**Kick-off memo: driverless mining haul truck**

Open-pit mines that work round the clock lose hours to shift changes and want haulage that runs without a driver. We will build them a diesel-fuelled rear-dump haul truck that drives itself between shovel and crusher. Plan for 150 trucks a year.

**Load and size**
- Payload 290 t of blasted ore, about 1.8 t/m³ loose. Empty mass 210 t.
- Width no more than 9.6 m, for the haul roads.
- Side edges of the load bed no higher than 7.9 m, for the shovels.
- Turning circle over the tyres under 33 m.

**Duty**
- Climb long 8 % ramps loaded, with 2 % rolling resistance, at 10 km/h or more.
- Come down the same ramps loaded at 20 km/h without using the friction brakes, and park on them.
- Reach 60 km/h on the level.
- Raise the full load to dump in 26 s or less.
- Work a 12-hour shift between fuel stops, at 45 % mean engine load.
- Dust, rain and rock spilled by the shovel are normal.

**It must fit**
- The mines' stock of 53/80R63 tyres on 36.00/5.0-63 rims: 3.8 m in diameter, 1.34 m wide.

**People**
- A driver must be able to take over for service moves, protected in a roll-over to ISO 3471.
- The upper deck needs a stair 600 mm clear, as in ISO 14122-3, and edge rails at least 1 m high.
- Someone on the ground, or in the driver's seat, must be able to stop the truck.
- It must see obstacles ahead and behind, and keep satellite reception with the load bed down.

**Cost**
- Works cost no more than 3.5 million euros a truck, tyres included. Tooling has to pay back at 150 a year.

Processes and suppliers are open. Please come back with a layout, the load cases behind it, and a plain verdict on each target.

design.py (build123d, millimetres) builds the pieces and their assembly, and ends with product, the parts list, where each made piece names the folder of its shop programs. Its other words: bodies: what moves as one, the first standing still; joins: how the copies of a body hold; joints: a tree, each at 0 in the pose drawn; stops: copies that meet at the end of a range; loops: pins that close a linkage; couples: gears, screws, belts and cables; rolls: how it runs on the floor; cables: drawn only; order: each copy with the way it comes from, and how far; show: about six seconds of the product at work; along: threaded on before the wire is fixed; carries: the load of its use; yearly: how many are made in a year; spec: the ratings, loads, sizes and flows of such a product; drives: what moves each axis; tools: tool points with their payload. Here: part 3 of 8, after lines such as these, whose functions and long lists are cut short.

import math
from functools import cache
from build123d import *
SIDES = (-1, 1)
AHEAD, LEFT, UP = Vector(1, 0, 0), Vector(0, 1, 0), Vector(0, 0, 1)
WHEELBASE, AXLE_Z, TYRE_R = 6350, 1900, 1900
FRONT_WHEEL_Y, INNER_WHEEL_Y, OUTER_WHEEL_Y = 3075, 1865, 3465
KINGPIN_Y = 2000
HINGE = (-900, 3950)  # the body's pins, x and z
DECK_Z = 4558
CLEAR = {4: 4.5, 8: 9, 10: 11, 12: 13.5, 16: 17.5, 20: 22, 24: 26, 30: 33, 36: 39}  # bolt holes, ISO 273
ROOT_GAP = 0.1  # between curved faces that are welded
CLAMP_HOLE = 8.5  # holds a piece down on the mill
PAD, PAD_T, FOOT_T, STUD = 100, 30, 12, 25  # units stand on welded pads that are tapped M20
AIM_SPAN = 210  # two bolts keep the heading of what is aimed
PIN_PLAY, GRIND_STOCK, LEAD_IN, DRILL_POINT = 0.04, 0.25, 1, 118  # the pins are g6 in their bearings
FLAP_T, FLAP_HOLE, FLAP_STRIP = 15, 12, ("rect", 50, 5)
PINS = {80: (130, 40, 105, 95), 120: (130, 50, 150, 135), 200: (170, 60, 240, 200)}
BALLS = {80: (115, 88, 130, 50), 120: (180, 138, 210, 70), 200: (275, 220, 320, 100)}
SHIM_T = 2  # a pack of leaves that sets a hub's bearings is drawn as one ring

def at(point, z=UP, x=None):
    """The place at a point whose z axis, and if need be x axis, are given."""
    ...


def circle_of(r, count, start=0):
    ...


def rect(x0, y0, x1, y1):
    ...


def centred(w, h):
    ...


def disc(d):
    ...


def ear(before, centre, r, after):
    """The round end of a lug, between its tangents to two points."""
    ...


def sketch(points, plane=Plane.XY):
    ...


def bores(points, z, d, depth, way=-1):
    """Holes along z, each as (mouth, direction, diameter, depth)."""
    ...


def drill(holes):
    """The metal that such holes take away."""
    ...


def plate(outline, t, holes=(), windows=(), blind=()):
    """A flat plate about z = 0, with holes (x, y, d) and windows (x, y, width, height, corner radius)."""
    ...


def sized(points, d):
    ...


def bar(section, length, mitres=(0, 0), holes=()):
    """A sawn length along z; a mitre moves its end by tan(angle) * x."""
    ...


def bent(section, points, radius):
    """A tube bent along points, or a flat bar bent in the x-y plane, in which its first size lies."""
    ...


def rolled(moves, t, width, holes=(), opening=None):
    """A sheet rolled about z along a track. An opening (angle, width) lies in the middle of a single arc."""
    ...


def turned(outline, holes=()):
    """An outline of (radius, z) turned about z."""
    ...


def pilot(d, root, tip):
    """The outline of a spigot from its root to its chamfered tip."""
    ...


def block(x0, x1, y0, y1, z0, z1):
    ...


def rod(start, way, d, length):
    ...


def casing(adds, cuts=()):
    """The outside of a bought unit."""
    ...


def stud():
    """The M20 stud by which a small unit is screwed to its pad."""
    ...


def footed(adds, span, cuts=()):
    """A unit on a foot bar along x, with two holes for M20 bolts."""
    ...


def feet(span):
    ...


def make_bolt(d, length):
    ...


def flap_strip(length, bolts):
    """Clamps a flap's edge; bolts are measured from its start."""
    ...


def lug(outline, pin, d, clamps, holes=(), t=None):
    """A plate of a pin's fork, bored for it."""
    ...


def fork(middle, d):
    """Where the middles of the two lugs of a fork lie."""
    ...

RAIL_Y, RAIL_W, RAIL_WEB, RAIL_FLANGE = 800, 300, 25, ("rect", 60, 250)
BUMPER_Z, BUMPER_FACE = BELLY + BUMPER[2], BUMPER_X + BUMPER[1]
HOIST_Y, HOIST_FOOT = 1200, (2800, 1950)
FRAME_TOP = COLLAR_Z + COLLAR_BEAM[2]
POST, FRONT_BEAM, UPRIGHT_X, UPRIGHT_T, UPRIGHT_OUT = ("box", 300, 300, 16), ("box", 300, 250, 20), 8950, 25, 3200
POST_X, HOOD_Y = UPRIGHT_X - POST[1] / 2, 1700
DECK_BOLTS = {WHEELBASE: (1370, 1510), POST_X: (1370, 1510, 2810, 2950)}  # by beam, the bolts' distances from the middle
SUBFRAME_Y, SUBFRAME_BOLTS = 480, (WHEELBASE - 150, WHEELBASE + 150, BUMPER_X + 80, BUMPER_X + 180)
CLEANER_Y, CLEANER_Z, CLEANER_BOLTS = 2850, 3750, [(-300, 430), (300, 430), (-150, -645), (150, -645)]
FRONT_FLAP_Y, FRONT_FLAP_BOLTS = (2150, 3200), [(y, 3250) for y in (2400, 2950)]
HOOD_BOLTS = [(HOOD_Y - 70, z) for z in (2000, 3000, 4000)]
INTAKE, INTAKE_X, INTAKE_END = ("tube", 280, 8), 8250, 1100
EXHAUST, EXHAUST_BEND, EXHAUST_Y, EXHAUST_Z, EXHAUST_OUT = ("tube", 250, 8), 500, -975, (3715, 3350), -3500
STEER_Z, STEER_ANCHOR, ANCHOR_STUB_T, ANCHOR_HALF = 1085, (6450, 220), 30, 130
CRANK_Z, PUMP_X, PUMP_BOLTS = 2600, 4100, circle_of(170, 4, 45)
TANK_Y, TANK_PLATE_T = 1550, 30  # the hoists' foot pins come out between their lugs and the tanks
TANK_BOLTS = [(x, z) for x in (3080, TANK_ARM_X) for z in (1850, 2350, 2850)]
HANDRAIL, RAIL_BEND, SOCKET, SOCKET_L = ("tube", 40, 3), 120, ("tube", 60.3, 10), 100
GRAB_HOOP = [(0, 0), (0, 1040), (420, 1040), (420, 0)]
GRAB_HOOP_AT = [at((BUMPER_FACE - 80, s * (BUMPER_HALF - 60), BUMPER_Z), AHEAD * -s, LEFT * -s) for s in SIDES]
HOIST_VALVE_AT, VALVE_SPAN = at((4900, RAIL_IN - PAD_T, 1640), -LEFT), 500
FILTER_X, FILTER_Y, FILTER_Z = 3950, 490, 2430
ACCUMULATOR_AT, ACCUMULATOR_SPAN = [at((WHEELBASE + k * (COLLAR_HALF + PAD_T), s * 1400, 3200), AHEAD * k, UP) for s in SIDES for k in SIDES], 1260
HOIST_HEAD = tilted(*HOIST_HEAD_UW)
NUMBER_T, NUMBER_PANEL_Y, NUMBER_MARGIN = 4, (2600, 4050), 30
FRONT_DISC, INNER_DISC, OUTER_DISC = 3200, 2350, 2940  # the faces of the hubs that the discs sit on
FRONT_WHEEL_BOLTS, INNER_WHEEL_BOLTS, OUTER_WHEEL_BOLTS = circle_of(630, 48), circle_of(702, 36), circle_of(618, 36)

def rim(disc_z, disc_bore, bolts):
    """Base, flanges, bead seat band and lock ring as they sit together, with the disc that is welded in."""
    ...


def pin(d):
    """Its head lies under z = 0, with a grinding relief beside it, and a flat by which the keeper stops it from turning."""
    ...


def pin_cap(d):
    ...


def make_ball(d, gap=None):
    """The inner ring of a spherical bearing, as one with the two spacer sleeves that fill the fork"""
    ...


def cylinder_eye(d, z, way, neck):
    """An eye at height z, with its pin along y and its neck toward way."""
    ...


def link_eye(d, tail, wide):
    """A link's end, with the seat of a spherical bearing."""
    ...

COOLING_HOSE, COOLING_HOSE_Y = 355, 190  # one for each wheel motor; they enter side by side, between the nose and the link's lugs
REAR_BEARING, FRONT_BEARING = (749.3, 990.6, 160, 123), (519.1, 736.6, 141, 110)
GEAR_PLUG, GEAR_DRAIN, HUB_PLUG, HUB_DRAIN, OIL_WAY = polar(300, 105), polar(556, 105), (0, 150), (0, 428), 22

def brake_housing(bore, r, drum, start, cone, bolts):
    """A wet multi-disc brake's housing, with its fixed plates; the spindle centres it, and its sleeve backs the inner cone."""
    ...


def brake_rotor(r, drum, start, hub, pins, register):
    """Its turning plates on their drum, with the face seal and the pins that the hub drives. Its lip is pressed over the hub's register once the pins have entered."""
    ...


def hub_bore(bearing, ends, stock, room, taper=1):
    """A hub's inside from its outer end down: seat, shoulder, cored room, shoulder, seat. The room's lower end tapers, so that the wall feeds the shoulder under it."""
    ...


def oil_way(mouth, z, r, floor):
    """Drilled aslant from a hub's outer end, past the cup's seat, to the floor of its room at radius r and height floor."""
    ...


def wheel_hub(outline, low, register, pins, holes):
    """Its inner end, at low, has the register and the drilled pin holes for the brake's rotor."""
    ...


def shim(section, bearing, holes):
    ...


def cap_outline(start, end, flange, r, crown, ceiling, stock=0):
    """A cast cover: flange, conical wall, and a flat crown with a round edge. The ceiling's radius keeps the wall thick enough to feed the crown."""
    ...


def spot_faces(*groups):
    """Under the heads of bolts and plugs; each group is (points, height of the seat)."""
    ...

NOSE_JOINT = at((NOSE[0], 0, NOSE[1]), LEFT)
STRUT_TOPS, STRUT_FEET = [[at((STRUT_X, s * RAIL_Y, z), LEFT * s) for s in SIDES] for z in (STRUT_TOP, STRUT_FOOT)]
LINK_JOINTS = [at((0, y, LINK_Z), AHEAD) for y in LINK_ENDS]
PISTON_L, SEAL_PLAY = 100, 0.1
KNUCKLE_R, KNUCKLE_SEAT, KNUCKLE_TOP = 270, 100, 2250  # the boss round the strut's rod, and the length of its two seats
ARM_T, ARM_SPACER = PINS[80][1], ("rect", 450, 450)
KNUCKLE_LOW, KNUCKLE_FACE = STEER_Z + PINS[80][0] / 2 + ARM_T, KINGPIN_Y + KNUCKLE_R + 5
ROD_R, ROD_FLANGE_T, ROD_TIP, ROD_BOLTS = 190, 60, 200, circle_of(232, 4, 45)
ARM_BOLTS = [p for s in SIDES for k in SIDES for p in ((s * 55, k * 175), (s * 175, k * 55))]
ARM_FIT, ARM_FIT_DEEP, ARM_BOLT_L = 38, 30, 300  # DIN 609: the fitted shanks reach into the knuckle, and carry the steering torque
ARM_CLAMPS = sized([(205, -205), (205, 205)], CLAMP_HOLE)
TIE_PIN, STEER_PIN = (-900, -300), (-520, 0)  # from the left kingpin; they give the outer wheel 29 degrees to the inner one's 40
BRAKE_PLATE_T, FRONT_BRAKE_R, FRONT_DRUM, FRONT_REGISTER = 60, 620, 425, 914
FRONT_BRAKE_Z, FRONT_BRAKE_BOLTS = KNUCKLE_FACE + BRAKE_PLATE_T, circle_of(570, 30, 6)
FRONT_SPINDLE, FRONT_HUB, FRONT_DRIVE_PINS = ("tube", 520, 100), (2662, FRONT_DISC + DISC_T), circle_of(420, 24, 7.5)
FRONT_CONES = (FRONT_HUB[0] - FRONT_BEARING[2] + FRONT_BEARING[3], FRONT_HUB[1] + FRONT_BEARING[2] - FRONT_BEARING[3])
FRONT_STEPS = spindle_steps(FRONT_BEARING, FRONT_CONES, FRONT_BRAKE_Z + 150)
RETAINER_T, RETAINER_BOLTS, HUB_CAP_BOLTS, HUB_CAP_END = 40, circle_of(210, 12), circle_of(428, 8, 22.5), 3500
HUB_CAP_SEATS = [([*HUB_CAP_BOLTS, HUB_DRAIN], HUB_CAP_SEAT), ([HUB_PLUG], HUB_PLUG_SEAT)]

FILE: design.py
# Boss and spindle are one casting, in the wheel's axes with y up. It is cored, and machined at its ends and its seats
BOSS_Y = (KNUCKLE_LOW - AXLE_Z, KNUCKLE_TOP - AXLE_Z)
BOSS_AT = at((0, 0, KINGPIN_Y), LEFT)
BOSS_RIM_R, BOSS_RIM_CLAMPS, SPINDLE_COLLAR_R, CORE_NECK_R = 330, circle_of(305, 18, -20)[:12], 290, 70
SPINDLE_ROOT, SPINDLE_END, SPINDLE_ROOT_R, SPINDLE_FILLET = FRONT_BRAKE_Z - 1, FRONT_CONES[1] - SHIM_T, 257, 30


def boss_outside(stock=0):
    """Its lower rim holds it down on the mill"""
    low, high, rim = BOSS_Y[0] - stock, BOSS_Y[1] + stock, BOSS_Y[0] + 12
    return [(KNUCKLE_R - 6, low), (KNUCKLE_R + 6, rim), (BOSS_RIM_R, rim + 2), (BOSS_RIM_R, rim + 32), (KNUCKLE_R + 20, rim + 40), (KNUCKLE_R, rim + 70), (KNUCKLE_R, high)]


def boss_inside(stock=0):
    """From the top down: the rod's upper seat, a cored room, and its lower seat."""
    top, bottom, upper, lower = ROD_R - stock, ROD_TIP / 2 - stock, BOSS_Y[1] - KNUCKLE_SEAT, BOSS_Y[0] + KNUCKLE_SEAT
    return [(top, BOSS_Y[1] + stock), (top, upper + stock), (ROD_R + 8, upper - 8), (ROD_R + 8, upper - 60), (ROD_TIP / 2 + 40, lower + 40), (bottom, lower - stock), (bottom, BOSS_Y[0] - stock)]


def spindle_neck(stock=0):
    """From the boss's axis, over the collar that carries the brake plate and the root's fillet, to the first seat. The root is cast under size, so that the tools run out over it."""
    (seat, start), collar, r = FRONT_STEPS[0], SPINDLE_COLLAR_R, SPINDLE_ROOT_R
    root = [(r + SPINDLE_FILLET, SPINDLE_ROOT), (r, SPINDLE_ROOT + SPINDLE_FILLET, -SPINDLE_FILLET), (r, start - 5 * (seat - r)), (seat + stock, start + 5 * stock)]
    return [(0, KINGPIN_Y), (KNUCKLE_R - 40, KINGPIN_Y), (collar, KNUCKLE_FACE), (collar, SPINDLE_ROOT), *root]


def spindle_bore(stock=0):
    r = FRONT_SPINDLE[1] / 2 - FRONT_SPINDLE[2]
    return [(r, SPINDLE_END + stock), (r, FRONT_BRAKE_Z + 60), (CORE_NECK_R, KNUCKLE_FACE - 20), (CORE_NECK_R, KINGPIN_Y), (0, KINGPIN_Y)]


def make_front_spindle():
    low, high = BOSS_Y
    holes = bores(ROD_BOLTS, high, 30, 75) + bores(ARM_BOLTS, low, 36, 110, 1) + bores(ARM_BOLTS, low, ARM_FIT, ARM_FIT_DEEP, 1) + bores(BOSS_RIM_CLAMPS, low, CLAMP_HOLE, 60, 1)
    with BuildPart() as part:
        add(BOSS_AT * turned([(0, low), *boss_outside(), (0, high)]))
        add(turned([*spindle_neck(), *FRONT_STEPS[1:], (0, SPINDLE_END)]))
        add(BOSS_AT * turned([*boss_inside(), (0, low), (0, high)]), mode=Mode.SUBTRACT)
        add(turned([(0, SPINDLE_END), *spindle_bore()]), mode=Mode.SUBTRACT)
        add([*[BOSS_AT * hole for hole in drill(holes)], *drill(bores(RETAINER_BOLTS, SPINDLE_END, 24, 55))], mode=Mode.SUBTRACT)
    return part.part


def make_brake_plate():
    """It is bored to suit the spindle's collar and welded to it on both faces. The wheel's load passes through no weld."""
    holes = [(0, 0, 2 * (SPINDLE_COLLAR_R + ROOT_GAP)), *sized(FRONT_BRAKE_BOLTS, 36), *sized(circle_of(420, 4, 45), CLAMP_HOLE)]
    return plate(disc(2 * FRONT_BRAKE_R), BRAKE_PLATE_T, holes)


def make_front_brake_housing():
    return brake_housing(FRONT_BEARING[0], FRONT_BRAKE_R, FRONT_DRUM, FRONT_BRAKE_Z, FRONT_CONES[0], FRONT_BRAKE_BOLTS)


def make_front_brake_rotor():
    return brake_rotor(FRONT_BRAKE_R, FRONT_DRUM, FRONT_BRAKE_Z, FRONT_HUB[0], FRONT_DRIVE_PINS, FRONT_REGISTER)


def front_hub_outline(stock=0):
    low, high = FRONT_HUB[0] - stock, FRONT_HUB[1] + stock
    face = FRONT_DISC + min(stock, GRIND_STOCK)
    outside = [(460, low), (468, FRONT_DISC - 150), (540, FRONT_DISC - 75), (690, FRONT_DISC - 75), (688, face), (480, face), (479, high)]
    return outside + hub_bore(FRONT_BEARING, FRONT_HUB, stock, 380)


FRONT_OIL_WAY = oil_way(HUB_DRAIN, FRONT_HUB[1], 370, 3055)

def make_front_hub():
    holes = bores(FRONT_WHEEL_BOLTS, FRONT_DISC, 30, 75) + bores(HUB_CAP_BOLTS, FRONT_HUB[1], 20, 45)
    return wheel_hub(front_hub_outline(), FRONT_HUB[0], FRONT_REGISTER, FRONT_DRIVE_PINS, holes + FRONT_OIL_WAY)


def make_front_shim():
    return shim(FRONT_SPINDLE, FRONT_BEARING, sized(RETAINER_BOLTS, CLEAR[24]))


def make_bearing_retainer():
    return plate(disc(600), RETAINER_T, sized(RETAINER_BOLTS, CLEAR[24]))


def hub_cap_outline(stock=0):
    return cap_outline(FRONT_HUB[1], HUB_CAP_END, 470, 380, 215, 205, stock)


def make_hub_cap():
    plugs = bores([HUB_PLUG], HUB_CAP_END, 20, 24) + bores([HUB_DRAIN], FRONT_HUB[1] + 30, 20, 30)
    return turned(hub_cap_outline(), bores(HUB_CAP_BOLTS, FRONT_HUB[1] + 30, CLEAR[20], 30) + plugs + spot_faces(*HUB_CAP_SEATS))


ARM_AT = [[at((WHEELBASE, s * KINGPIN_Y, z), UP * s) for z in fork(STEER_Z, 80)] for s in SIDES]


def make_steering_arm():
    """One lies over the rod ends and one under them. Its round throat clears the steering rod at both locks, at full droop."""
    (corner, *square), elbow, waist, throat = centred(*ARM_SPACER[1:]), (-650, ARM_SPACER[2] / 2), (-700, -255), 320
    outline = [*square[:2], elbow, *ear(elbow, TIE_PIN, PINS[80][3], waist), waist, (*corner, -throat)]
    return lug(outline, TIE_PIN, 80, [(-760, -130), (-660, 0), (-630, 180), (-380, 40)], [(*STEER_PIN, 80), *sized(ARM_BOLTS, ARM_FIT), *ARM_CLAMPS])


def make_arm_spacer():
    return bar(ARM_SPACER, PINS[80][0], holes=[((x, y, 0), UP, ARM_FIT, PINS[80][0]) for x, y in ARM_BOLTS])


def make_arm_bolt():
    d, shank = ARM_FIT - 0.03, PINS[80][0] + 2 * ARM_T + ARM_FIT_DEEP - 5
    return casing([make_bolt(36, ARM_BOLT_L), turned([(0, 0), *pilot(d, 0, -shank)[:2], (18, -shank), (0, -shank)])])


def make_front_rim():
    return rim(FRONT_DISC - FRONT_WHEEL_Y, 960.4, FRONT_WHEEL_BOLTS)


# ---- Steering linkage
TIE_POINTS, STEER_POINTS = [[Vector(WHEELBASE + x, s * (KINGPIN_Y + y), STEER_Z) for s in SIDES] for x, y in (TIE_PIN, STEER_PIN)]
ANCHOR_POINTS = [Vector(STEER_ANCHOR[0], s * STEER_ANCHOR[1], STEER_Z) for s in SIDES]
TIE_JOINTS, STEER_JOINTS, ANCHOR_JOINTS = [[at(p) for p in points] for points in (TIE_POINTS, STEER_POINTS, ANCHOR_POINTS)]
TIE_TUBE, TIE_TAIL, ADJUSTER_L = ("tube", 120, 20), 330, 500
TIE_PLUG_L, TIE_SPIGOT, TIE_SPIGOT_L = 60, 78, 40  # a spigot backs the butt weld at each end of the tube
STEER_L, STEER_IN, STEER_OUT = (STEER_POINTS[1] - ANCHOR_POINTS[1]).length, 360, 250  # the pistons' ends are the steering's stops
STEER_AT = [at(a, b - a, UP.cross(b - a)) for a, b in zip(ANCHOR_POINTS, STEER_POINTS)]
STEER_RAM = "double-acting steering cylinder 180/90 x 610, 19 MPa, spherical eyes, with stroke sensor"


def make_tie_tube():
    return bar(TIE_TUBE, (TIE_POINTS[1] - TIE_POINTS[0]).length - 2 * TIE_TAIL - ADJUSTER_L - TIE_PLUG_L)


def tie_end(length):
    return turned([(0, -TIE_SPIGOT_L), *pilot(TIE_SPIGOT, 0, -TIE_SPIGOT_L)[::-1], (TIE_TUBE[1] / 2, 0), (TIE_TUBE[1] / 2, length), (0, length)])


def make_tie_plug():
    """Shuts the tube, and gives the eye a solid face for a full butt weld."""
    return tie_end(TIE_PLUG_L)


def make_tie_adjuster():
    """Sets the toe: a slit sleeve on a left-hand and a right-hand stud, squeezed by a pinch bolt at each end. It is drawn as set, in one piece"""
    ends = [tie_end(50), rod((0, 0, ADJUSTER_L - 50), UP, TIE_TUBE[1], 50)]
    sleeve = [rod((0, 0, 0), UP, 100, ADJUSTER_L), rod((0, 0, 80), UP, 140, ADJUSTER_L - 160), extrude(sketch(circle_of(86, 6, 30), Plane.XY.offset(ADJUSTER_L / 2)), amount=30, both=True)]
    clamps = [part for z in (115, ADJUSTER_L - 115) for part in (block(40, 115, -35, 35, z - 30, z + 30), at((90, 35, z), LEFT) * make_bolt(24, 90))]
    return casing([*ends, *sleeve, *clamps], [block(50.5, 120, -3, 3, 80, ADJUSTER_L - 80)])


def make_tie_eye():
    return link_eye(80, TIE_TAIL, TIE_TUBE[1])


def ram_tube(r, bore, neck, start, piston, stroke):
    """The outline of a cylinder's tube along z, with the piston's travel between its base and its gland."""
    gland = piston + PISTON_L + stroke
    return [(0, start), (r - 15, start), (r, start + 15), (r, gland + 130), (neck + SEAL_PLAY, gland + 130), (neck + SEAL_PLAY, gland), (bore + SEAL_PLAY, gland), (bore + SEAL_PLAY, piston), (0, piston)]


STEER_PISTON, STEER_R, STEER_BORE_R, STEER_ROD_R = 260, 108, 90, 45


def make_steering_barrel():
    return casing([turned(ram_tube(STEER_R, STEER_BORE_R, STEER_ROD_R, 200, STEER_PISTON, STEER_IN + STEER_OUT)), *cylinder_eye(80, 0, 1, 200)])


def make_steering_rod():
    z, end = STEER_PISTON + STEER_IN, STEER_L - 280
    return casing([turned([(0, z), (STEER_BORE_R, z), (STEER_BORE_R, z + PISTON_L), (STEER_ROD_R, z + PISTON_L), (STEER_ROD_R, end), (0, end)]), *cylinder_eye(80, STEER_L, -1, 280)])


# ================================================================ Hoist
HOIST_HEADS, HOIST_FEET = [[Vector(x, s * HOIST_Y, z) for s in SIDES] for x, z in (HOIST_HEAD, HOIST_FOOT)]
HOIST_L, HOIST_STROKE, HOIST_BORES = (HOIST_HEADS[0] - HOIST_FEET[0]).length, 975, (170, 140, 100)  # radii of the three stages
HOIST_AT = [at(a, b - a, LEFT.cross(b - a)) for a, b in zip(HOIST_HEADS, HOIST_FEET)]
HOIST_RAM, HOIST_BASE, HOIST_SPARE = "three-stage double-acting hoist cylinder 340/280/200 x 2925, 17.2 MPa, spherical eyes, with counterbalance valve", 300, 10
HOIST_NECK, HOIST_PORTS = 240, [(-170, 0, HOIST_L - z) for z in (285, 225)]


def hoist_stage(k):
    """Stage k, from 0 for the barrel: its piston, and the bore and gland in which the next one runs."""
    start, r = HOIST_BASE + k * (HOIST_SPARE + 30), HOIST_BORES[k - 1] - 10
    piston = [(HOIST_BORES[k - 1], start), (HOIST_BORES[k - 1], start + PISTON_L), (r, start + PISTON_L)] if k else [(0, HOIST_NECK), (170, HOIST_NECK), (205, HOIST_NECK + 40)]
    if k == len(HOIST_BORES):
        return [(0, start), *piston, (r, HOIST_L - HOIST_NECK), (0, HOIST_L - HOIST_NECK)]
    bore, floor = HOIST_BORES[k] + SEAL_PLAY, start + 30
    gland = floor + HOIST_SPARE + PISTON_L + HOIST_STROKE
    end = gland + 240 + 20 * k
    inside = [(bore - 10, end), (bore - 10, gland), (bore, gland), (bore, floor)]
    return [*piston, (r, end), *inside, (60, floor), (60, start)] if k else [*piston, (205, end), *inside, (0, floor)]


def hoist_eye(z, way):
    """An eye with its spherical bearing, drawn as one"""
    socket, neck = cylinder_eye(120, z, way, HOIST_NECK)
    ring = turned([(r, side * BALLS[120][3] / 2) for r, side in ((70, -1), (100, -1), (100, 1), (70, 1))])
    return [socket, neck, at((0, 0, z), LEFT) * ring, at((0, 0, z), LEFT) * make_ball(120)]


def make_hoist_barrel():
    return casing([turned(hoist_stage(0)), *hoist_eye(0, 1)])


def make_hoist_first_stage():
    return turned(hoist_stage(1))


def make_hoist_second_stage():
    return turned(hoist_stage(2))


def make_hoist_rod():
    """The counterbalance valve on its foot holds the body if a hose bursts."""
    valve = block(HOIST_PORTS[0][0], -60, -60, 60, HOIST_PORTS[0][2] - 30, HOIST_PORTS[1][2] + 30)
    return casing([turned(hoist_stage(3)), valve, *hoist_eye(HOIST_L, -1)])


# ---- All pins; each joint's z points from the pin's head to its cap
PINNED = {
    200: [NOSE_JOINT, *[at((HINGE[0], s * RAIL_Y, HINGE[1]), LEFT * -s) for s in SIDES]],
    120: [*[p * Rot(180, 0, 0) for p in STRUT_TOPS], *STRUT_FEET, *LINK_JOINTS, *[at(p, LEFT * -s) for points in (HOIST_FEET, HOIST_HEADS) for s, p in zip(SIDES, points)]],
    80: [*ANCHOR_JOINTS, *STEER_JOINTS, *TIE_JOINTS],
}


def make_large_pin():
    return pin(200)


def make_middle_pin():
    return pin(120)


def make_small_pin():
    return pin(80)


def make_large_pin_cap():
    return pin_cap(200)


def make_middle_pin_cap():
    return pin_cap(120)


def make_small_pin_cap():
    return pin_cap(80)


# ================================================================ Power module
SUBFRAME, SUBFRAME_TIE, SUBFRAME_X = ("channel", 250, 120, 25), ("box", 200, 150, 10), (5150, 10680)
SUBFRAME_TOP = BUMPER_Z + SUBFRAME[1]
ENGINE_X, ALTERNATOR_X, BLOWER_X, RADIATOR_X = (6700, 9500), 5450, 4900, (10200, 10600)
ENGINE_FEET, ALTERNATOR_FEET, RADIATOR_FEET = (6900, 9300), (5600, 5900), (10070, 10150)
POWER_FOOT_T, FAN_Z, FAN_R, TURBO_Y = 40, 3100, 1000, 900
OUTLET_X, OUTLET_Y = 7360, -790  # of the engine's exhaust collector
CABINET_HOSE, CABINET_HOSE_X, CABINET_HOSES_Y, BLOWER_TOP = 180, 5420, (-120, 120), 3300
BLOWER_OUTLET_Z, BLOWER_OUTLET_RIM = 3030, 20  # the axle's hoses leave the blower above the pumps


def subframe_rail(s):
    """A channel that opens outward; its x points up."""
    flange, y = SUBFRAME[1] / 2, 70
    station = lambda x: x - SUBFRAME_X[0] if s < 0 else SUBFRAME_X[1] - x
    tapped = [((flange, y, station(x)), -AHEAD, 24, SUBFRAME[3]) for x in (*ENGINE_FEET, *ALTERNATOR_FEET, *RADIATOR_FEET)]
    return bar(SUBFRAME, SUBFRAME_X[1] - SUBFRAME_X[0], holes=tapped + [((-flange, y, station(x)), AHEAD, CLEAR[20], SUBFRAME[3]) for x in SUBFRAME_BOLTS])


def make_subframe_rail_right():
    return subframe_rail(-1)


def make_subframe_rail_left():
    return subframe_rail(1)


def make_subframe_tie():
    return bar(SUBFRAME_TIE, 2 * (SUBFRAME_Y - 70))


def power_feet(stations):
    """Cross feet on the subframe, and their bolt holes; their rubber mounts are left off"""
    bars = [block(x - 60, x + 60, -SUBFRAME_Y - 50, SUBFRAME_Y + 50, SUBFRAME_TOP, SUBFRAME_TOP + POWER_FOOT_T) for x in stations]
    return bars, drill(bores([(x, s * SUBFRAME_Y) for x in stations for s in SIDES], SUBFRAME_TOP, CLEAR[24], POWER_FOOT_T, 1))


def make_engine():
    (rear, front), (bars, holes) = ENGINE_X, power_feet(ENGINE_FEET)
    crankcase = [block(rear + 120, front - 120, -330, 330, SUBFRAME_TOP + 20, 2300), block(rear + 100, front - 100, -400, 400, 2280, 2950)]
    ends = [rod((rear, 0, CRANK_Z), AHEAD, 1150, 130), rod((front - 110, 0, CRANK_Z), AHEAD, 620, 170), block(front - 160, front, -260, 260, 2800, 3350), rod((front - 10, 0, FAN_Z), AHEAD, 380, 250)]
    bank = [block(rear + 200, front - 200, -200, 200, 150, 850), *[block(rear + 225 + 300 * k, rear + 475 + 300 * k, -170, 170, 840, 980) for k in range(8)]]
    banks = [Pos(0, 0, CRANK_Z) * Rot(30 * s, 0, 0) * part for s in SIDES for part in bank]
    coolers = [block(rear + 500, front - 400, -190, 190, 3200, 3620), block(INTAKE_X - 150, INTAKE_X + 150, -420, 420, 3480, 3700)]
    turbos = [part for s in SIDES for part in (rod((INTAKE_X, s * 380, CLEANER_Z - 60), LEFT * s, 400, 260), rod((INTAKE_X, s * 600, CLEANER_Z), LEFT * s, INTAKE[1], TURBO_Y - 600))]
    exhausts = [rod((OUTLET_X + 100, s * 460, CLEANER_Z), AHEAD, EXHAUST[1], INTAKE_X - OUTLET_X - 100) for s in SIDES]
    exhausts += [block(OUTLET_X, OUTLET_X + 300, OUTLET_Y - 135, y, z - 135, CLEANER_Z + 135) for y, z in ((595, CLEANER_Z), (OUTLET_Y + 135, EXHAUST_Z[1]))]
    filters = [rod((7500 + 170 * k, s * 460, 2350), UP, 140, 340) for s in SIDES for k in range(4)]
    return casing([*crankcase, *bars, *ends, *banks, *coolers, *turbos, *exhausts, *filters], holes)


def make_alternator():
    """It is flanged to the engine's flywheel housing; that flange's bolts and the drive plate are left off"""
    bars, holes = power_feet(ALTERNATOR_FEET)
    frame = [rod((ALTERNATOR_X, 0, CRANK_Z), AHEAD, 1150, ENGINE_X[0] - ALTERNATOR_X), *[rod((x, 0, CRANK_Z), AHEAD, 1210, 50) for x in (ALTERNATOR_X, 6150, ENGINE_X[0] - 50)]]
    blower = [rod((BLOWER_X, 0, CRANK_Z), AHEAD, 1200, 420), rod((BLOWER_X + 400, 0, CRANK_Z), AHEAD, 800, 200), block(AIR_DUCT_X - 150, AIR_DUCT_X + 150, -300, 300, CRANK_Z, AIR_DUCT_Z[0] - 5)]
    reach = COOLING_HOSE / 2 + BLOWER_OUTLET_RIM
    blower.append(block(BLOWER_X, AIR_DUCT_X, -COOLING_HOSE_Y - reach, COOLING_HOSE_Y + reach, BLOWER_OUTLET_Z - reach, BLOWER_OUTLET_Z + reach))
    blower += [rod((CABINET_HOSE_X, y, CRANK_Z), UP, CABINET_HOSE, BLOWER_TOP - CRANK_Z) for y in CABINET_HOSES_Y]
    saddle = block(ALTERNATOR_FEET[0] - 50, ALTERNATOR_FEET[1] + 50, -380, 380, SUBFRAME_TOP + 10, 2250)
    return casing([*frame, *blower, saddle, *bars, block(5550, 5950, -280, 280, 3100, 3300)], holes)


def make_radiator():
    """Its fan is on the engine's fan hub, and is drawn standing"""
    (rear, front), (bars, holes) = RADIATOR_X, power_feet(RADIATOR_FEET)
    core = [block(rear, front, -1250, 1250, SUBFRAME_TOP, 4200), block(rear - 20, front + 20, -1270, 1270, 4000, 4250)]
    shroud = at((rear + 5, 0, FAN_Z), -AHEAD) * turned([(FAN_R + 20, 0), (FAN_R + 90, 0), (FAN_R + 40, 130), (FAN_R + 40, 330), (FAN_R + 20, 330)])
    hub = rod((ENGINE_X[1] + 240, 0, FAN_Z), AHEAD, 360, rear - ENGINE_X[1] - 230)
    blades = [Pos(rear - 200, 0, FAN_Z) * Rot(45 * k, 0, 0) * Rot(0, 0, 30) * block(-8, 8, -150, 150, 80, FAN_R - 20) for k in range(8)]
    return casing([*core, shroud, hub, *blades, *bars], holes)


PUMP_AT = at((PUMP_X - 15, 0, CRANK_Z), -AHEAD)


def make_pumps():
    """The alternator's rear shaft end drives them; the coupling is left off"""
    shaft = rod((0, 0, 5), -UP, 110, BLOWER_X - PUMP_X + 20)
    cases = [rod((0, 0, 0), UP, 420, 30), block(-100, 100, -150, 150, 20, 260), block(-110, 110, -160, 160, 270, 520), rod((0, 0, 20), UP, 180, 520), rod((0, 0, 530), UP, 260, 330)]
    filters = []
    for s in SIDES:
        head = block(FILTER_X - 85, FILTER_X + 85, s * FILTER_Y - 90, s * FILTER_Y + 90, FILTER_Z - 150, FILTER_Z + 150)
        filters += [rod((FILTER_X, s * 95, CRANK_Z), LEFT * s, 100, FILTER_Y - 95), head, rod((FILTER_X, s * FILTER_Y, FILTER_Z), -AHEAD, 150, 560)]
    return casing([shaft, *cases, *[PUMP_AT.inverse() * part for part in filters]], drill(bores(PUMP_BOLTS, 30, CLEAR[20], 300, 1) + bores(PUMP_BOLTS, 30, CLEAR[20], 30)))


def valve_bank(spools):
    return footed([block(-200, 200, -110, 110, 5, 150), *[rod((x, -200, 80), LEFT, 60, 400) for x in spools]], VALVE_SPAN)


def make_hoist_valve():
    return valve_bank((-90, 90))


def make_steering_valve():
    return valve_bank((0,))


def make_brake_valve():
    return footed([block(-200, 200, -110, 110, 5, 150), *[rod((x, -200, 80), LEFT, 60, 100) for x in (-150, -50, 50)]], VALVE_SPAN)


ACCUMULATOR_D, ACCUMULATOR_L = 280, 1130  # a bore of 230 holds 35 L in 845, beside the piston and the two end caps


def make_accumulator():
    half, high = ACCUMULATOR_L / 2, ACCUMULATOR_D / 2 + 5
    return footed([rod((-half, 0, high), AHEAD, ACCUMULATOR_D, ACCUMULATOR_L), rod((-half - 30, 0, 150), AHEAD, 60, 40)], ACCUMULATOR_SPAN)


# ================================================================ Tanks
TANK_T, TANK_BAR = 10, ("rect", 100, 40)
TANK_IN = TANK_Y + TANK_BAR[2]
TANK_FRONT = 3670  # 180 behind a front tyre at full lock
FUEL_X, FUEL_OUT, FUEL_Z = (2400, TANK_FRONT), 2880, (1150, 3450)
FUEL_STRAP, FUEL_STILES_X, FUEL_RIBS_Z = ("rect", 70, 25), (2970, FUEL_X[1] - 50), (2200, 3320)
OIL, OIL_X, OIL_Z = ("box", 800, 900, 10), TANK_FRONT - 400, (1220, 3070)
FUEL_PORT, OIL_PORT, PORT = (3300, -2500), (OIL_X, 2120), 80  # the filler above and the cock below
FILLER_AT = [at((*FUEL_PORT, FUEL_Z[1])), at((*OIL_PORT, OIL_Z[1] + TANK_T))]
NECK, NECK_L, SUCTION_NECKS, RETURN_NECK = ("tube", 100, 10), 90, [(x, 1300) for x in (3330, 3460, 3590)], (3420, 1610)
NECKS = [*SUCTION_NECKS, RETURN_NECK]
COCK_L, CLEANOUT, FUEL_CLEANOUT, OIL_CLEANOUT = 100, 300, (2800, 2000), (0, -220)
FAST_FILL, BAFFLE_Z, FUEL_LID_T = (3150, 1450), (1780, 2920), 15  # the baffles tie the walls at the ends of the tank's bars
FUEL_ROOM = (FUEL_X[0] + TANK_T, TANK_IN + TANK_T, FUEL_X[1] - TANK_T, FUEL_OUT - TANK_T)


def make_fuel_tank_lid():
    """Top, bottom and two baffles; the small hole is the filler in the top and the drain in the bottom."""
    return plate(rect(*FUEL_ROOM), FUEL_LID_T, [(FUEL_PORT[0], -FUEL_PORT[1], PORT), (*FUEL_CLEANOUT, CLEANOUT)])


def make_fuel_tank_side():
    """The hole takes the fast-fill coupling in the outer one, and the engine's suction cock, clear of the sludge, in the inner one."""
    return plate(rect(FUEL_X[0], FUEL_Z[0], FUEL_X[1], FUEL_Z[1]), TANK_T, [(*FAST_FILL, PORT)])


def make_fuel_tank_end():
    return plate(rect(TANK_IN + TANK_T, FUEL_Z[0], FUEL_OUT - TANK_T, FUEL_Z[1]), TANK_T)


def make_fuel_tank_stile():
    return bar(FUEL_STRAP, FUEL_Z[1] - FUEL_Z[0])


def make_fuel_tank_rib():
    return bar(FUEL_STRAP, FUEL_STILES_X[1] - FUEL_STILES_X[0] - FUEL_STRAP[1])


def make_oil_tank_shell():
    return bar(OIL, OIL_Z[1] - OIL_Z[0], holes=[((x - OIL_X, -OIL[2] / 2, z - OIL_Z[0]), LEFT, PORT, OIL[3]) for x, z in NECKS])


def make_oil_tank_neck():
    return bar(NECK, NECK_L)


def make_oil_tank_lid():
    return plate(centred(*OIL[1:3]), TANK_T, [(0, OIL_PORT[1] - TANK_IN - OIL[2] / 2, PORT), (*OIL_CLEANOUT, CLEANOUT)])


def make_tank_bar():
    return bar(TANK_BAR, 1200, holes=[((0, -TANK_BAR[2] / 2, z - 1750), LEFT, 24, TANK_BAR[2]) for x, z in TANK_BOLTS[:3]])


DRAIN_AT = [at((*FUEL_PORT, FUEL_Z[0]), -UP), at((*OIL_PORT, OIL_Z[0] - TANK_T), -UP)]


def make_tank_filler():
    return turned([(PORT / 2, 0), (75, 0), (75, 8), (46, 8), (46, 90), (70, 90), (70, 130), (60, 140), (0, 140), (0, 110), (PORT / 2, 110)])


def make_tank_cock():
    """Its strainer reaches into the tank."""
    return casing([rod((0, 0, 0), UP, NECK[1] + 20, COCK_L), rod((0, 0, 5), -UP, PORT - 4, 400), rod((0, 0, COCK_L / 2), -AHEAD, 30, 78)])


CLEANOUT_AT = [
    *[at((FUEL_CLEANOUT[0], -FUEL_CLEANOUT[1], z), UP * way) for z, way in zip(FUEL_Z, SIDES)],
    *[at((OIL_X + OIL_CLEANOUT[0], TANK_IN + OIL[2] / 2 + OIL_CLEANOUT[1], z + way * TANK_T), UP * way) for z, way in zip(OIL_Z, SIDES)],
]


def make_tank_cleanout():
    r = CLEANOUT / 2
    return casing([turned([(r, 0), (r + 45, 0), (r + 45, 30), (0, 30), (0, 20), (r, 20)]), *[Pos(x, y, 30) * make_bolt(12, 20) for x, y in circle_of(r + 24, 12)]])


def make_fast_fill():
    return turned([(PORT / 2, 0), (70, 0), (70, 15), (50, 15), (50, 55), (58, 55), (58, 85), (0, 85), (0, 70), (PORT / 2, 70)])


# ================================================================ Hood, air cleaners and front flaps
HOOD_T, HOOD_TOP, LAMP_X, GRILLE_X, GRILLE_HALF = 5, FRAME_TOP - 10, 10450, 10740, 1340
HOOD_BACK, HOOD_H = UPRIGHT_X + UPRIGHT_T, FRAME_TOP - 10 - BUMPER_Z
HOOD_FOLD = [HOOD_Y - GRILLE_HALF - 17.5, (90, 12.5), GRILLE_X - LAMP_X - 15]
HOOD_FEET = [(10560, s * y) for s in SIDES for y in (1440, 1620)]
HEADLAMP_AT = [at((LAMP_X + PAD_T, s * 1500, z), AHEAD) for s in SIDES for z in (3010, 4230)]
GRILLE_POST, GRILLE_BAR_Z = ("box", 80, 80, 5), 3200


def make_hood_side():
    return plate([(HOOD_BACK, 1800), (9700, 1800), (9900, BUMPER_Z), (LAMP_X, BUMPER_Z), (LAMP_X, HOOD_TOP), (HOOD_BACK, HOOD_TOP)], HOOD_T)


def make_hood_flange():
    return plate(rect(HOOD_Y - 130, 1850, HOOD_Y - HOOD_T, HOOD_TOP - 50), 12, sized(HOOD_BOLTS, CLEAR[20]))


def make_lamp_panel():
    return rolled(HOOD_FOLD, HOOD_T, HOOD_H)


def make_hood_foot():
    return plate(rect(LAMP_X, GRILLE_HALF + 15, 10640, HOOD_Y), 12, sized(HOOD_FEET[2:], CLEAR[20]))


def make_grille_post():
    return bar(GRILLE_POST, HOOD_H)


GRILLE_IN = GRILLE_HALF - HOOD_T / 2 - GRILLE_POST[2]


def make_grille_bar():
    return bar(GRILLE_POST, 2 * GRILLE_IN)


def make_grille():
    slots = [(y, z0 + 105 * k, 540, 75, 20) for y in (330, 940) for z0, rows in ((2060, 11), (3310, 9)) for k in range(rows)]
    return plate(rect(0, BUMPER_Z + 270, GRILLE_HALF - 25, HOOD_TOP - 10), HOOD_T, windows=slots)


def make_headlamp():
    return casing([stud(), turned([(0, 0), (50, 0), (95, 45), (95, 85), (80, 85), (80, 92), (0, 92)])])


CLEANER_AT = [at((HOOD_BACK, s * CLEANER_Y, CLEANER_Z), AHEAD) for s in SIDES]
CLEANER_SEAL, CLEANER_SEAL_T, CLEANER_SEAL_SQUEEZE = (290, 350), 12, 4  # bore and outside


def make_air_cleaner():
    """Its x runs across the truck, y up and z forward. A groove round its outlet holds the gasket."""
    case = [block(-590, 590, -330, 380, 0, 600), block(-570, 570, -570, -320, 0, 800), block(-600, 600, -600, -560, 0, 830), block(-350, 350, 370, 480, 0, FOOT_T), block(-200, 200, -690, -590, 0, FOOT_T)]
    covers = [Pos(s * 295, 100, 590) * turned([(0, 0), (235, 0), (235, 200), (250, 200), (250, 250), (220, 275), (40, 275), (40, 320), (0, 320)]) for s in SIDES]
    cups = [at((x, -590, 450), -LEFT) * turned([(0, 0), (170, 0), (170, 50), (45, 190), (45, 270), (0, 270)]) for x in (-390, 0, 390)]
    groove = turned(rect(CLEANER_SEAL[0] / 2, 0, CLEANER_SEAL[1] / 2 + 6, CLEANER_SEAL_T - CLEANER_SEAL_SQUEEZE))
    return casing(case + covers + cups, [groove, *drill(bores(CLEANER_BOLTS, FOOT_T, CLEAR[20], FOOT_T) + bores([(0, 0)], 0, INTAKE[1] - 2 * INTAKE[2], 200, 1))])


def make_cleaner_gasket():
    """Seals the clean side against the wing."""
    return plate(disc(CLEANER_SEAL[1]), CLEANER_SEAL_T, [(0, 0, CLEANER_SEAL[0])])


def make_front_flap():
    return plate(rect(FRONT_FLAP_Y[0], 1310, FRONT_FLAP_Y[1], 3320), FLAP_T, sized(FRONT_FLAP_BOLTS, FLAP_HOLE))


def make_front_flap_strip():
    return flap_strip(FRONT_FLAP_Y[1] - FRONT_FLAP_Y[0], [y - FRONT_FLAP_Y[0] for y, z in FRONT_FLAP_BOLTS])


# ================================================================ Deck, rails, stair and masts
DECK_T, DECK_X, DECK_HALF, DECK_STRIP = 8, (4750, 10400), 3600, 1440
DECK_BEAM, DECK_EDGE, DECK_CHANNEL = ("box", 100, 200, 6), ("box", 200, 100, 10), ("channel", 200, 100, 10)
STAIR_TREAD, KNEE_RAIL = ("box", 200, 30, 3), ("tube", 32, 3)
BEAM_Z, BEAM_HALF = FRAME_TOP + DECK_BEAM[2] / 2, DECK_HALF - DECK_BEAM[1]
DECK_BEAMS_X, STRINGER_Y = (DECK_X[0] + 50, (WHEELBASE + POST_X) / 2, DECK_X[1] - 50), (1050, 2300)
DECK_ROW, DRIVER_HOLE = (DECK_X[1] - DECK_X[0]) / 2, 50
FASCIA_X, SIDE_FLAP_X, SIDE_FLAP_BOLTS = 4560, (8080, 8720), [(x, BEAM_Z) for x in (8220, 8580)]
DECK_LIP, LIP_X = ("rect", 80, 6), 4450
AIR_DUCT, AIR_DUCT_X, AIR_DUCT_Z = ("box", 300, 600, 4), 5090, (3260, 6120)
TRANSIT, TRANSIT_WAYS, TRANSIT_LOOM = (300, 80, 10), (-60, -5, 50, 105), -115  # a cable transit's opening, and its ways along it
RISER_X, RISERS_Y = 5640, (-630, -250, 630)  # the cables into the cabinet: right motor, alternator, left motor
BRAIN_X, BRAIN_GLANDS, GLAND, LOOM_WAY, DECK_GLAND_Y = 7000, (-120, -40, 40, 120), 50, 32, 480
PLENUM, PLENUM_X, PLENUM_HOLE = ("channel", 200, 200, 4), 5965, 80  # shares the cooling air out to the modules' fins
SLOT, SLOT_PITCH = 18, 28
MAST, MAST_Y, MAST_X, MAST_STEP, MAST_TOP, MAST_BEND = ("tube", 70, 5), 3350, 11000, 7350, 8130, 250
STAIR_POST, SLEEVE, COPE, MAST_CAP_T, BRACE_Z = ("tube", 48.3, 4), ("box", 80, 80, 5), 14, 10, 5450  # COPE: from a tube's axis to the sawn end of one that is notched to it
PANEL, RAIL_HIGH_Z, RAIL_MID_Z = 1350, 1044, 560
SHORT_HOOP, LONG_HOOP = [[(0, 0), (0, RAIL_HIGH_Z), (bays * PANEL, RAIL_HIGH_Z), (bays * PANEL, 0)] for bays in (1, 2)]
RAIL_SIDE_Y, RAIL_FRONT_X, RAIL_REAR_X = DECK_HALF - 40, DECK_X[1] - 30, 5100
SHORT_RAILS = [at((x, y, DECK_Z), AHEAD) for x, y in ((RAIL_FRONT_X, -MAST_Y), (RAIL_FRONT_X, MAST_Y - PANEL), (RAIL_REAR_X, -2240))]
LONG_RAILS = [*[at((x, s * RAIL_SIDE_Y, DECK_Z), -LEFT) for x, s in ((7630, -1), (4830, 1), (7630, 1))], *[at((x, y, DECK_Z), AHEAD) for x, y in ((RAIL_FRONT_X, -770), (RAIL_REAR_X, 780))]]
PANELS = [*SHORT_RAILS, *[p * Pos(k * PANEL, 0, 0) for p in LONG_RAILS for k in (0, 1)]]
STAIR_X, STAIR_TOP, STAIR_FOOT, STRINGER, TREADS = (10765, 11375), -900, 1750, ("rect", 200, 10), 13  # 600 clear, ISO 14122-3
STAIR_WAY = Vector(0, STAIR_TOP - STAIR_FOOT, DECK_Z - DECK_T - BUMPER_Z - FOOT_T)
STAIR_ANGLE = math.degrees(math.atan2(STAIR_WAY.Z, -STAIR_WAY.Y))
STAIR_FEET, LADDER_FEET = [(x, STAIR_FOOT + 230) for x in (10850, 11100)], [(10900, y) for y in (-1800, -1560)]
STAIR_POST_L, STAIR_POST_Y, STAIR_RAIL_X = 650, STAIR_FOOT + 170, STAIR_X[1] + STRINGER[2] / 2 + HANDRAIL[1] / 2
LADDER_X, LADDER_Y, STILE, RUNG_PITCH = 10790, (-1950, -1410), ("box", 80, 40, 4), 328
STAIR_AT = at((STAIR_RAIL_X, STAIR_FOOT, BUMPER_Z + FOOT_T), STAIR_WAY.cross(AHEAD), STAIR_WAY)  # x runs up the flight, and z stands square on it
STAIR_RAIL_H, BALUSTER_START, BALUSTER_LAP = 660, 880, 80
STAIR_SLOPE, STAIR_RAIL_Z = math.tan(math.radians(STAIR_ANGLE)), BUMPER_Z + FOOT_T + STAIR_RAIL_H / math.cos(math.radians(STAIR_ANGLE))
STAIR_RAIL_LINE = [
    (STAIR_POST_Y, BUMPER_Z + FOOT_T + STAIR_POST_L - SOCKET_L), (STAIR_POST_Y, STAIR_RAIL_Z - (STAIR_POST_Y - STAIR_FOOT) * STAIR_SLOPE),
    (STAIR_FOOT - (DECK_Z + RAIL_HIGH_Z - STAIR_RAIL_Z) / STAIR_SLOPE, DECK_Z + RAIL_HIGH_Z), (LADDER_Y[1], DECK_Z + RAIL_HIGH_Z), (LADDER_Y[1], DECK_Z),
]
CHAIN_Z = (480, 900)

GRAB_HOOP_AT += [at((x, y, DECK_Z), -LEFT) for x, y in ((DECK_X[1] + 35, LADDER_Y[0] - 60), (10890, LADDER_Y[1]))]  # they close the landing to each side of the ladder
BALUSTERS = [BALUSTER_START + short * GRAB_HOOP[-1][0] + long * PANEL for short, long in ((0, 0), (1, 0), (1, 1), (2, 1), (3, 1))]  # the long bay spans the number board
STAIR_BAYS = [STAIR_AT * Rot(90, 0, 0) * at((start + COPE, 370, 0), AHEAD) for start in BALUSTERS[:-1]]
MAST_LINE = [(DECK_X[1], BEAM_Z), (DECK_X[1] + 300, BEAM_Z), (MAST_X, 5350), (MAST_X, MAST_STEP)]


def deck_channel(x):
    """Its back looks ahead on the left and to the rear on the right; its x points down, to the flange that is bolted."""
    flanges = ((1, CLEAR[20]), (-1, DRIVER_HOLE))
    return bar(DECK_CHANNEL, BEAM_HALF, holes=[((k * DECK_CHANNEL[1] / 2, DECK_CHANNEL[2] / 2, y), AHEAD * -k, d, DECK_CHANNEL[3]) for y in DECK_BOLTS[x] for k, d in flanges])


def channel_places(x):
    return [at((x + s * DECK_CHANNEL[2] / 2, 0, BEAM_Z), LEFT * s, -UP) for s in SIDES]


def make_collar_channel():
    return deck_channel(WHEELBASE)


def make_upright_channel():
    return deck_channel(POST_X)


def make_deck_beam():
    return bar(DECK_BEAM, BEAM_HALF)


def make_long_stringer():
    return bar(DECK_BEAM, WHEELBASE - DECK_BEAMS_X[0] - DECK_BEAM[1])


def make_short_stringer():
    return bar(DECK_BEAM, DECK_BEAMS_X[1] - WHEELBASE - DECK_BEAM[1])


def make_deck_edge():
    taps = [((0, -DECK_BEAM[1] / 2, x - FASCIA_X), LEFT, 10, DECK_BEAM[1]) for x, z in SIDE_FLAP_BOLTS]
    return bar(DECK_EDGE, DECK_X[1] - FASCIA_X, (55, 0), taps)


def make_deck_lip():
    return bar(DECK_LIP, DECK_X[1] - LIP_X)


def deck_places(*strips):
    """Each strip is (row, k): the rear (-1) or the front row (1), and k widths to the left."""
    return [at((sum(DECK_X) / 2, k * DECK_STRIP, DECK_Z - DECK_T / 2), x=AHEAD * row) for row, k in strips]


def make_deck_plate():
    return plate(rect(0, -DECK_STRIP / 2, DECK_ROW, DECK_STRIP / 2), DECK_T)


def make_deck_access_plate():
    """A socket passes through its holes to the deck's bolts."""
    holes = [(POST_X - sum(DECK_X) / 2, y - DECK_STRIP, DRIVER_HOLE) for y in DECK_BOLTS[WHEELBASE]]
    return plate(rect(0, -DECK_STRIP / 2, DECK_ROW, DECK_STRIP / 2), DECK_T, holes)


def make_deck_way_plate():
    duct = (AIR_DUCT_X, 0, AIR_DUCT[1] + 2 * ROOT_GAP, AIR_DUCT[2] + 2 * ROOT_GAP, 1.5 * AIR_DUCT[3])
    holes = [*[(PLENUM_X, y, CABINET_HOSE + 40) for y in CABINET_HOSES_Y], *[(BRAIN_X + x, s * DECK_GLAND_Y, GLAND) for s in SIDES for x in BRAIN_GLANDS]]
    return plate(rect(DECK_X[0], -DECK_STRIP / 2, DECK_X[0] + DECK_ROW, DECK_STRIP / 2), DECK_T, holes, [duct, *[(RISER_X, y, TRANSIT[0] + 40, TRANSIT[1] + 40, 30) for y in RISERS_Y]])


def make_air_duct():
    return bar(AIR_DUCT, AIR_DUCT_Z[1] - AIR_DUCT_Z[0])


def make_hood_top():
    return plate(rect(DECK_X[1], STAIR_TOP + 140, GRILLE_X, GRILLE_HALF + 30), DECK_T)


def make_landing():
    """It is notched round the ladder."""
    edge, back, out, (inner, end) = STAIR_TOP + 140, LADDER_X - STILE[1] / 2, STAIR_X[1] + 60, (LADDER_Y[1] + STILE[2] / 2, LADDER_Y[1] - 35)
    ear = [(DECK_X[1], LADDER_Y[0] - 95), (back + 140, LADDER_Y[0] - 95), (back + 140, LADDER_Y[0] - 25), (back, LADDER_Y[0] - 25)]
    return plate([*ear, (back, inner), (back + STILE[1], inner), (back + STILE[1], end), (out, end), (out, edge), (DECK_X[1], edge)], DECK_T)


def make_landing_bracket():
    top = DECK_Z - DECK_T
    return plate([(DECK_X[1], FRAME_TOP + 10), (GRILLE_X, top - 100), (GRILLE_X, top), (DECK_X[1], top)], 10)


def make_stair_foot():
    return plate(rect(STAIR_X[0] - 15, STAIR_FOOT - 160, STAIR_X[1] + 60, STAIR_FOOT + 290), FOOT_T, sized(STAIR_FEET, CLEAR[20]))


def make_stair_stringer():
    return bar(STRINGER, STAIR_WAY.length, (STAIR_ANGLE - 90, STAIR_ANGLE - 90))


def make_stair_tread():
    return bar(STAIR_TREAD, STAIR_X[1] - STAIR_X[0] - STRINGER[2])


def make_stair_post():
    return bar(STAIR_POST, STAIR_POST_L)


def make_stair_rail():
    return bent(HANDRAIL, STAIR_RAIL_LINE, RAIL_BEND)


NUMBER_BOARD = rect(-420, 2940, 560, 3520)


def make_number_board():
    return plate(NUMBER_BOARD, NUMBER_T)


def make_ladder_foot():
    return plate(rect(LADDER_X - 50, LADDER_Y[0] - 30, LADDER_X + 160, LADDER_Y[1] + 30), FOOT_T, sized(LADDER_FEET, CLEAR[20]))


def make_ladder_stile():
    return bar(STILE, DECK_Z + RAIL_HIGH_Z - BUMPER_Z)


def make_ladder_rung():
    return bar(HANDRAIL, LADDER_Y[1] - LADDER_Y[0] - STILE[2])


def make_short_rail():
    return bent(HANDRAIL, SHORT_HOOP, RAIL_BEND)


def make_long_rail():
    return bent(HANDRAIL, LONG_HOOP, RAIL_BEND)


def notches(length, *ends):
    """Where a sawn tube is notched to a handrail: at its start (0), its end (1) or both."""
    return [((-30, 0, length + COPE - ROOT_GAP if end else ROOT_GAP - COPE), AHEAD, HANDRAIL[1], 60) for end in ends]


RAIL_POST_L, KNEE_RAIL_L, BRACE_L = RAIL_HIGH_Z - COPE, PANEL - 2 * COPE, MAST_X - RAIL_FRONT_X - SLEEVE[1] / 2 - COPE


def make_rail_socket():
    return bar(SOCKET, SOCKET_L)


def make_rail_post():
    return bar(HANDRAIL, RAIL_POST_L, holes=notches(RAIL_POST_L, 1))


def make_knee_rail():
    return bar(KNEE_RAIL, KNEE_RAIL_L, holes=notches(KNEE_RAIL_L, 0, 1))


def make_toe_board():
    gap = SOCKET[1] / 2 + ROOT_GAP
    return plate(rect(gap, 0, PANEL - gap, SOCKET_L), 4)


GRAB_RAIL_L = GRAB_HOOP[-1][0] - 2 * COPE
BALUSTER_L = BALUSTER_LAP + STAIR_RAIL_H - COPE


def make_baluster():
    return bar(HANDRAIL, BALUSTER_L, holes=notches(BALUSTER_L, 1))


def make_grab_rail():
    return bar(KNEE_RAIL, GRAB_RAIL_L, holes=notches(GRAB_RAIL_L, 0, 1))


def make_mast():
    return bent(MAST, MAST_LINE, MAST_BEND)


SIDE_STAY, FRONT_STAY = ((9300, RAIL_SIDE_Y, DECK_Z + RAIL_HIGH_Z + COPE), 6790), ((10250, 2330, DECK_Z), 6400)


def toward_mast(foot, s):
    return Vector(MAST_X - foot[0], s * (MAST_Y - foot[1])).normalized()


def stay_place(foot, z, s):
    """A stay rises from foot to its sleeve on the mast, at height z."""
    start, flat = Vector(foot[0], s * foot[1], foot[2]), toward_mast(foot, s)
    way = Vector(MAST_X, s * MAST_Y, z) - flat * SLEEVE[1] / 2 - start
    return at(start, way, way.cross(flat.cross(UP))), way


def stay(foot, z, holes=()):
    way = stay_place(foot, z, 1)[1]
    slope = math.degrees(math.asin(way.Z / way.length))
    return bar(HANDRAIL, way.length, (90 - slope, -slope), holes)


def stay_notch(s):
    """Where a side stay's foot is notched to the top rail."""
    (x, y, z), run = SIDE_STAY[0], 70
    mouth = Plane(stay_place(*SIDE_STAY, s)[0].inverse() * at((x - run, s * y, z - COPE + ROOT_GAP), AHEAD))
    return [(mouth.origin, mouth.z_dir, HANDRAIL[1], 2 * run)]


STAY_NOTCHES = {s: stay_notch(s) for s in SIDES}


def make_mast_sleeve():
    return bar(SLEEVE, SOCKET_L)


def make_right_side_stay():
    return stay(*SIDE_STAY, STAY_NOTCHES[-1])


def make_left_side_stay():
    return stay(*SIDE_STAY, STAY_NOTCHES[1])


def make_front_stay():
    return stay(*FRONT_STAY)


def make_mast_brace():
    return bar(HANDRAIL, BRACE_L, holes=notches(BRACE_L, 0))


def make_mast_cap():
    return plate(disc(90), MAST_CAP_T)


def make_mast_pole():
    return bar(HANDRAIL, MAST_TOP - MAST_STEP - MAST_CAP_T)


# ---- Where the units on the deck stand
ON_PADS = DECK_Z + PAD_T
CABINET_X, CABINET_HALF, CABINET_H = (5330, 6400), 1480, 1450
GRID_X, GRID_Y, GRID_H = (4820, 7560), (2380, 3500), 830
CAB_X, CAB_Y, CAB_BELT, CAB_TOP = (7270, 9250), (1300, 3130), 5450, 6340
CABINET_FEET = [(x, s * 1200) for x in (CABINET_X[0] - 50, CABINET_X[1] + 50) for s in SIDES]
GRID_FEET = [(x, -y) for x in (GRID_X[0] + 300, GRID_X[1] - 300) for y in (GRID_Y[0] - 50, GRID_Y[1] + 50)]
BRAIN_AT, BRAIN_FEET = at((BRAIN_X, 0, ON_PADS)), feet(620)
DISPLAY_AT, DISPLAY_SPAN = [at((8720, s * 3400, ON_PADS), x=AHEAD * -s) for s in SIDES], 1080
MODE_LAMP_AT, MODE_LAMP_SPAN = [at((9900, s * 3420, ON_PADS)) for s in SIDES], 720
CAMERA_AT = [at((10250, y, ON_PADS)) for y in (-1000, 0)]
MIRROR_AT = [at((9480, -3120, ON_PADS)), at((9400, 3395, ON_PADS))]
ANTENNA_AT = [at((MAST_X, s * MAST_Y, MAST_TOP + PAD_T)) for s in SIDES]
LANDING_LAMP_AT = at((10250, 220, ON_PADS))
DECK_FEET = [(BRAIN_AT, 620), *[(p, DISPLAY_SPAN) for p in DISPLAY_AT], *[(p, MODE_LAMP_SPAN) for p in MODE_LAMP_AT]]
DECK_FEET += [(p * Rot(0, 0, 90), AIM_SPAN) for p in (*CAMERA_AT, *MIRROR_AT)]


def make_side_flap():
    return plate(rect(SIDE_FLAP_X[0], 3150, SIDE_FLAP_X[1], BEAM_Z + 60), FLAP_T, sized(SIDE_FLAP_BOLTS, FLAP_HOLE))


def make_side_flap_strip():
    return flap_strip(SIDE_FLAP_X[1] - SIDE_FLAP_X[0], [x - SIDE_FLAP_X[0] for x, z in SIDE_FLAP_BOLTS])


def make_payload_display():
    frame = [block(-480, 480, -90, 90, 420, 1120), block(-480, 480, -70, 70, 5, 380), *[block(x - 25, x + 25, -40, 40, 5, 440) for x in (-440, 0, 440)]]
    return footed(frame, DISPLAY_SPAN, [block(x - 200, x + 200, -95, -70, 480, 1060) for x in (-220, 220)])
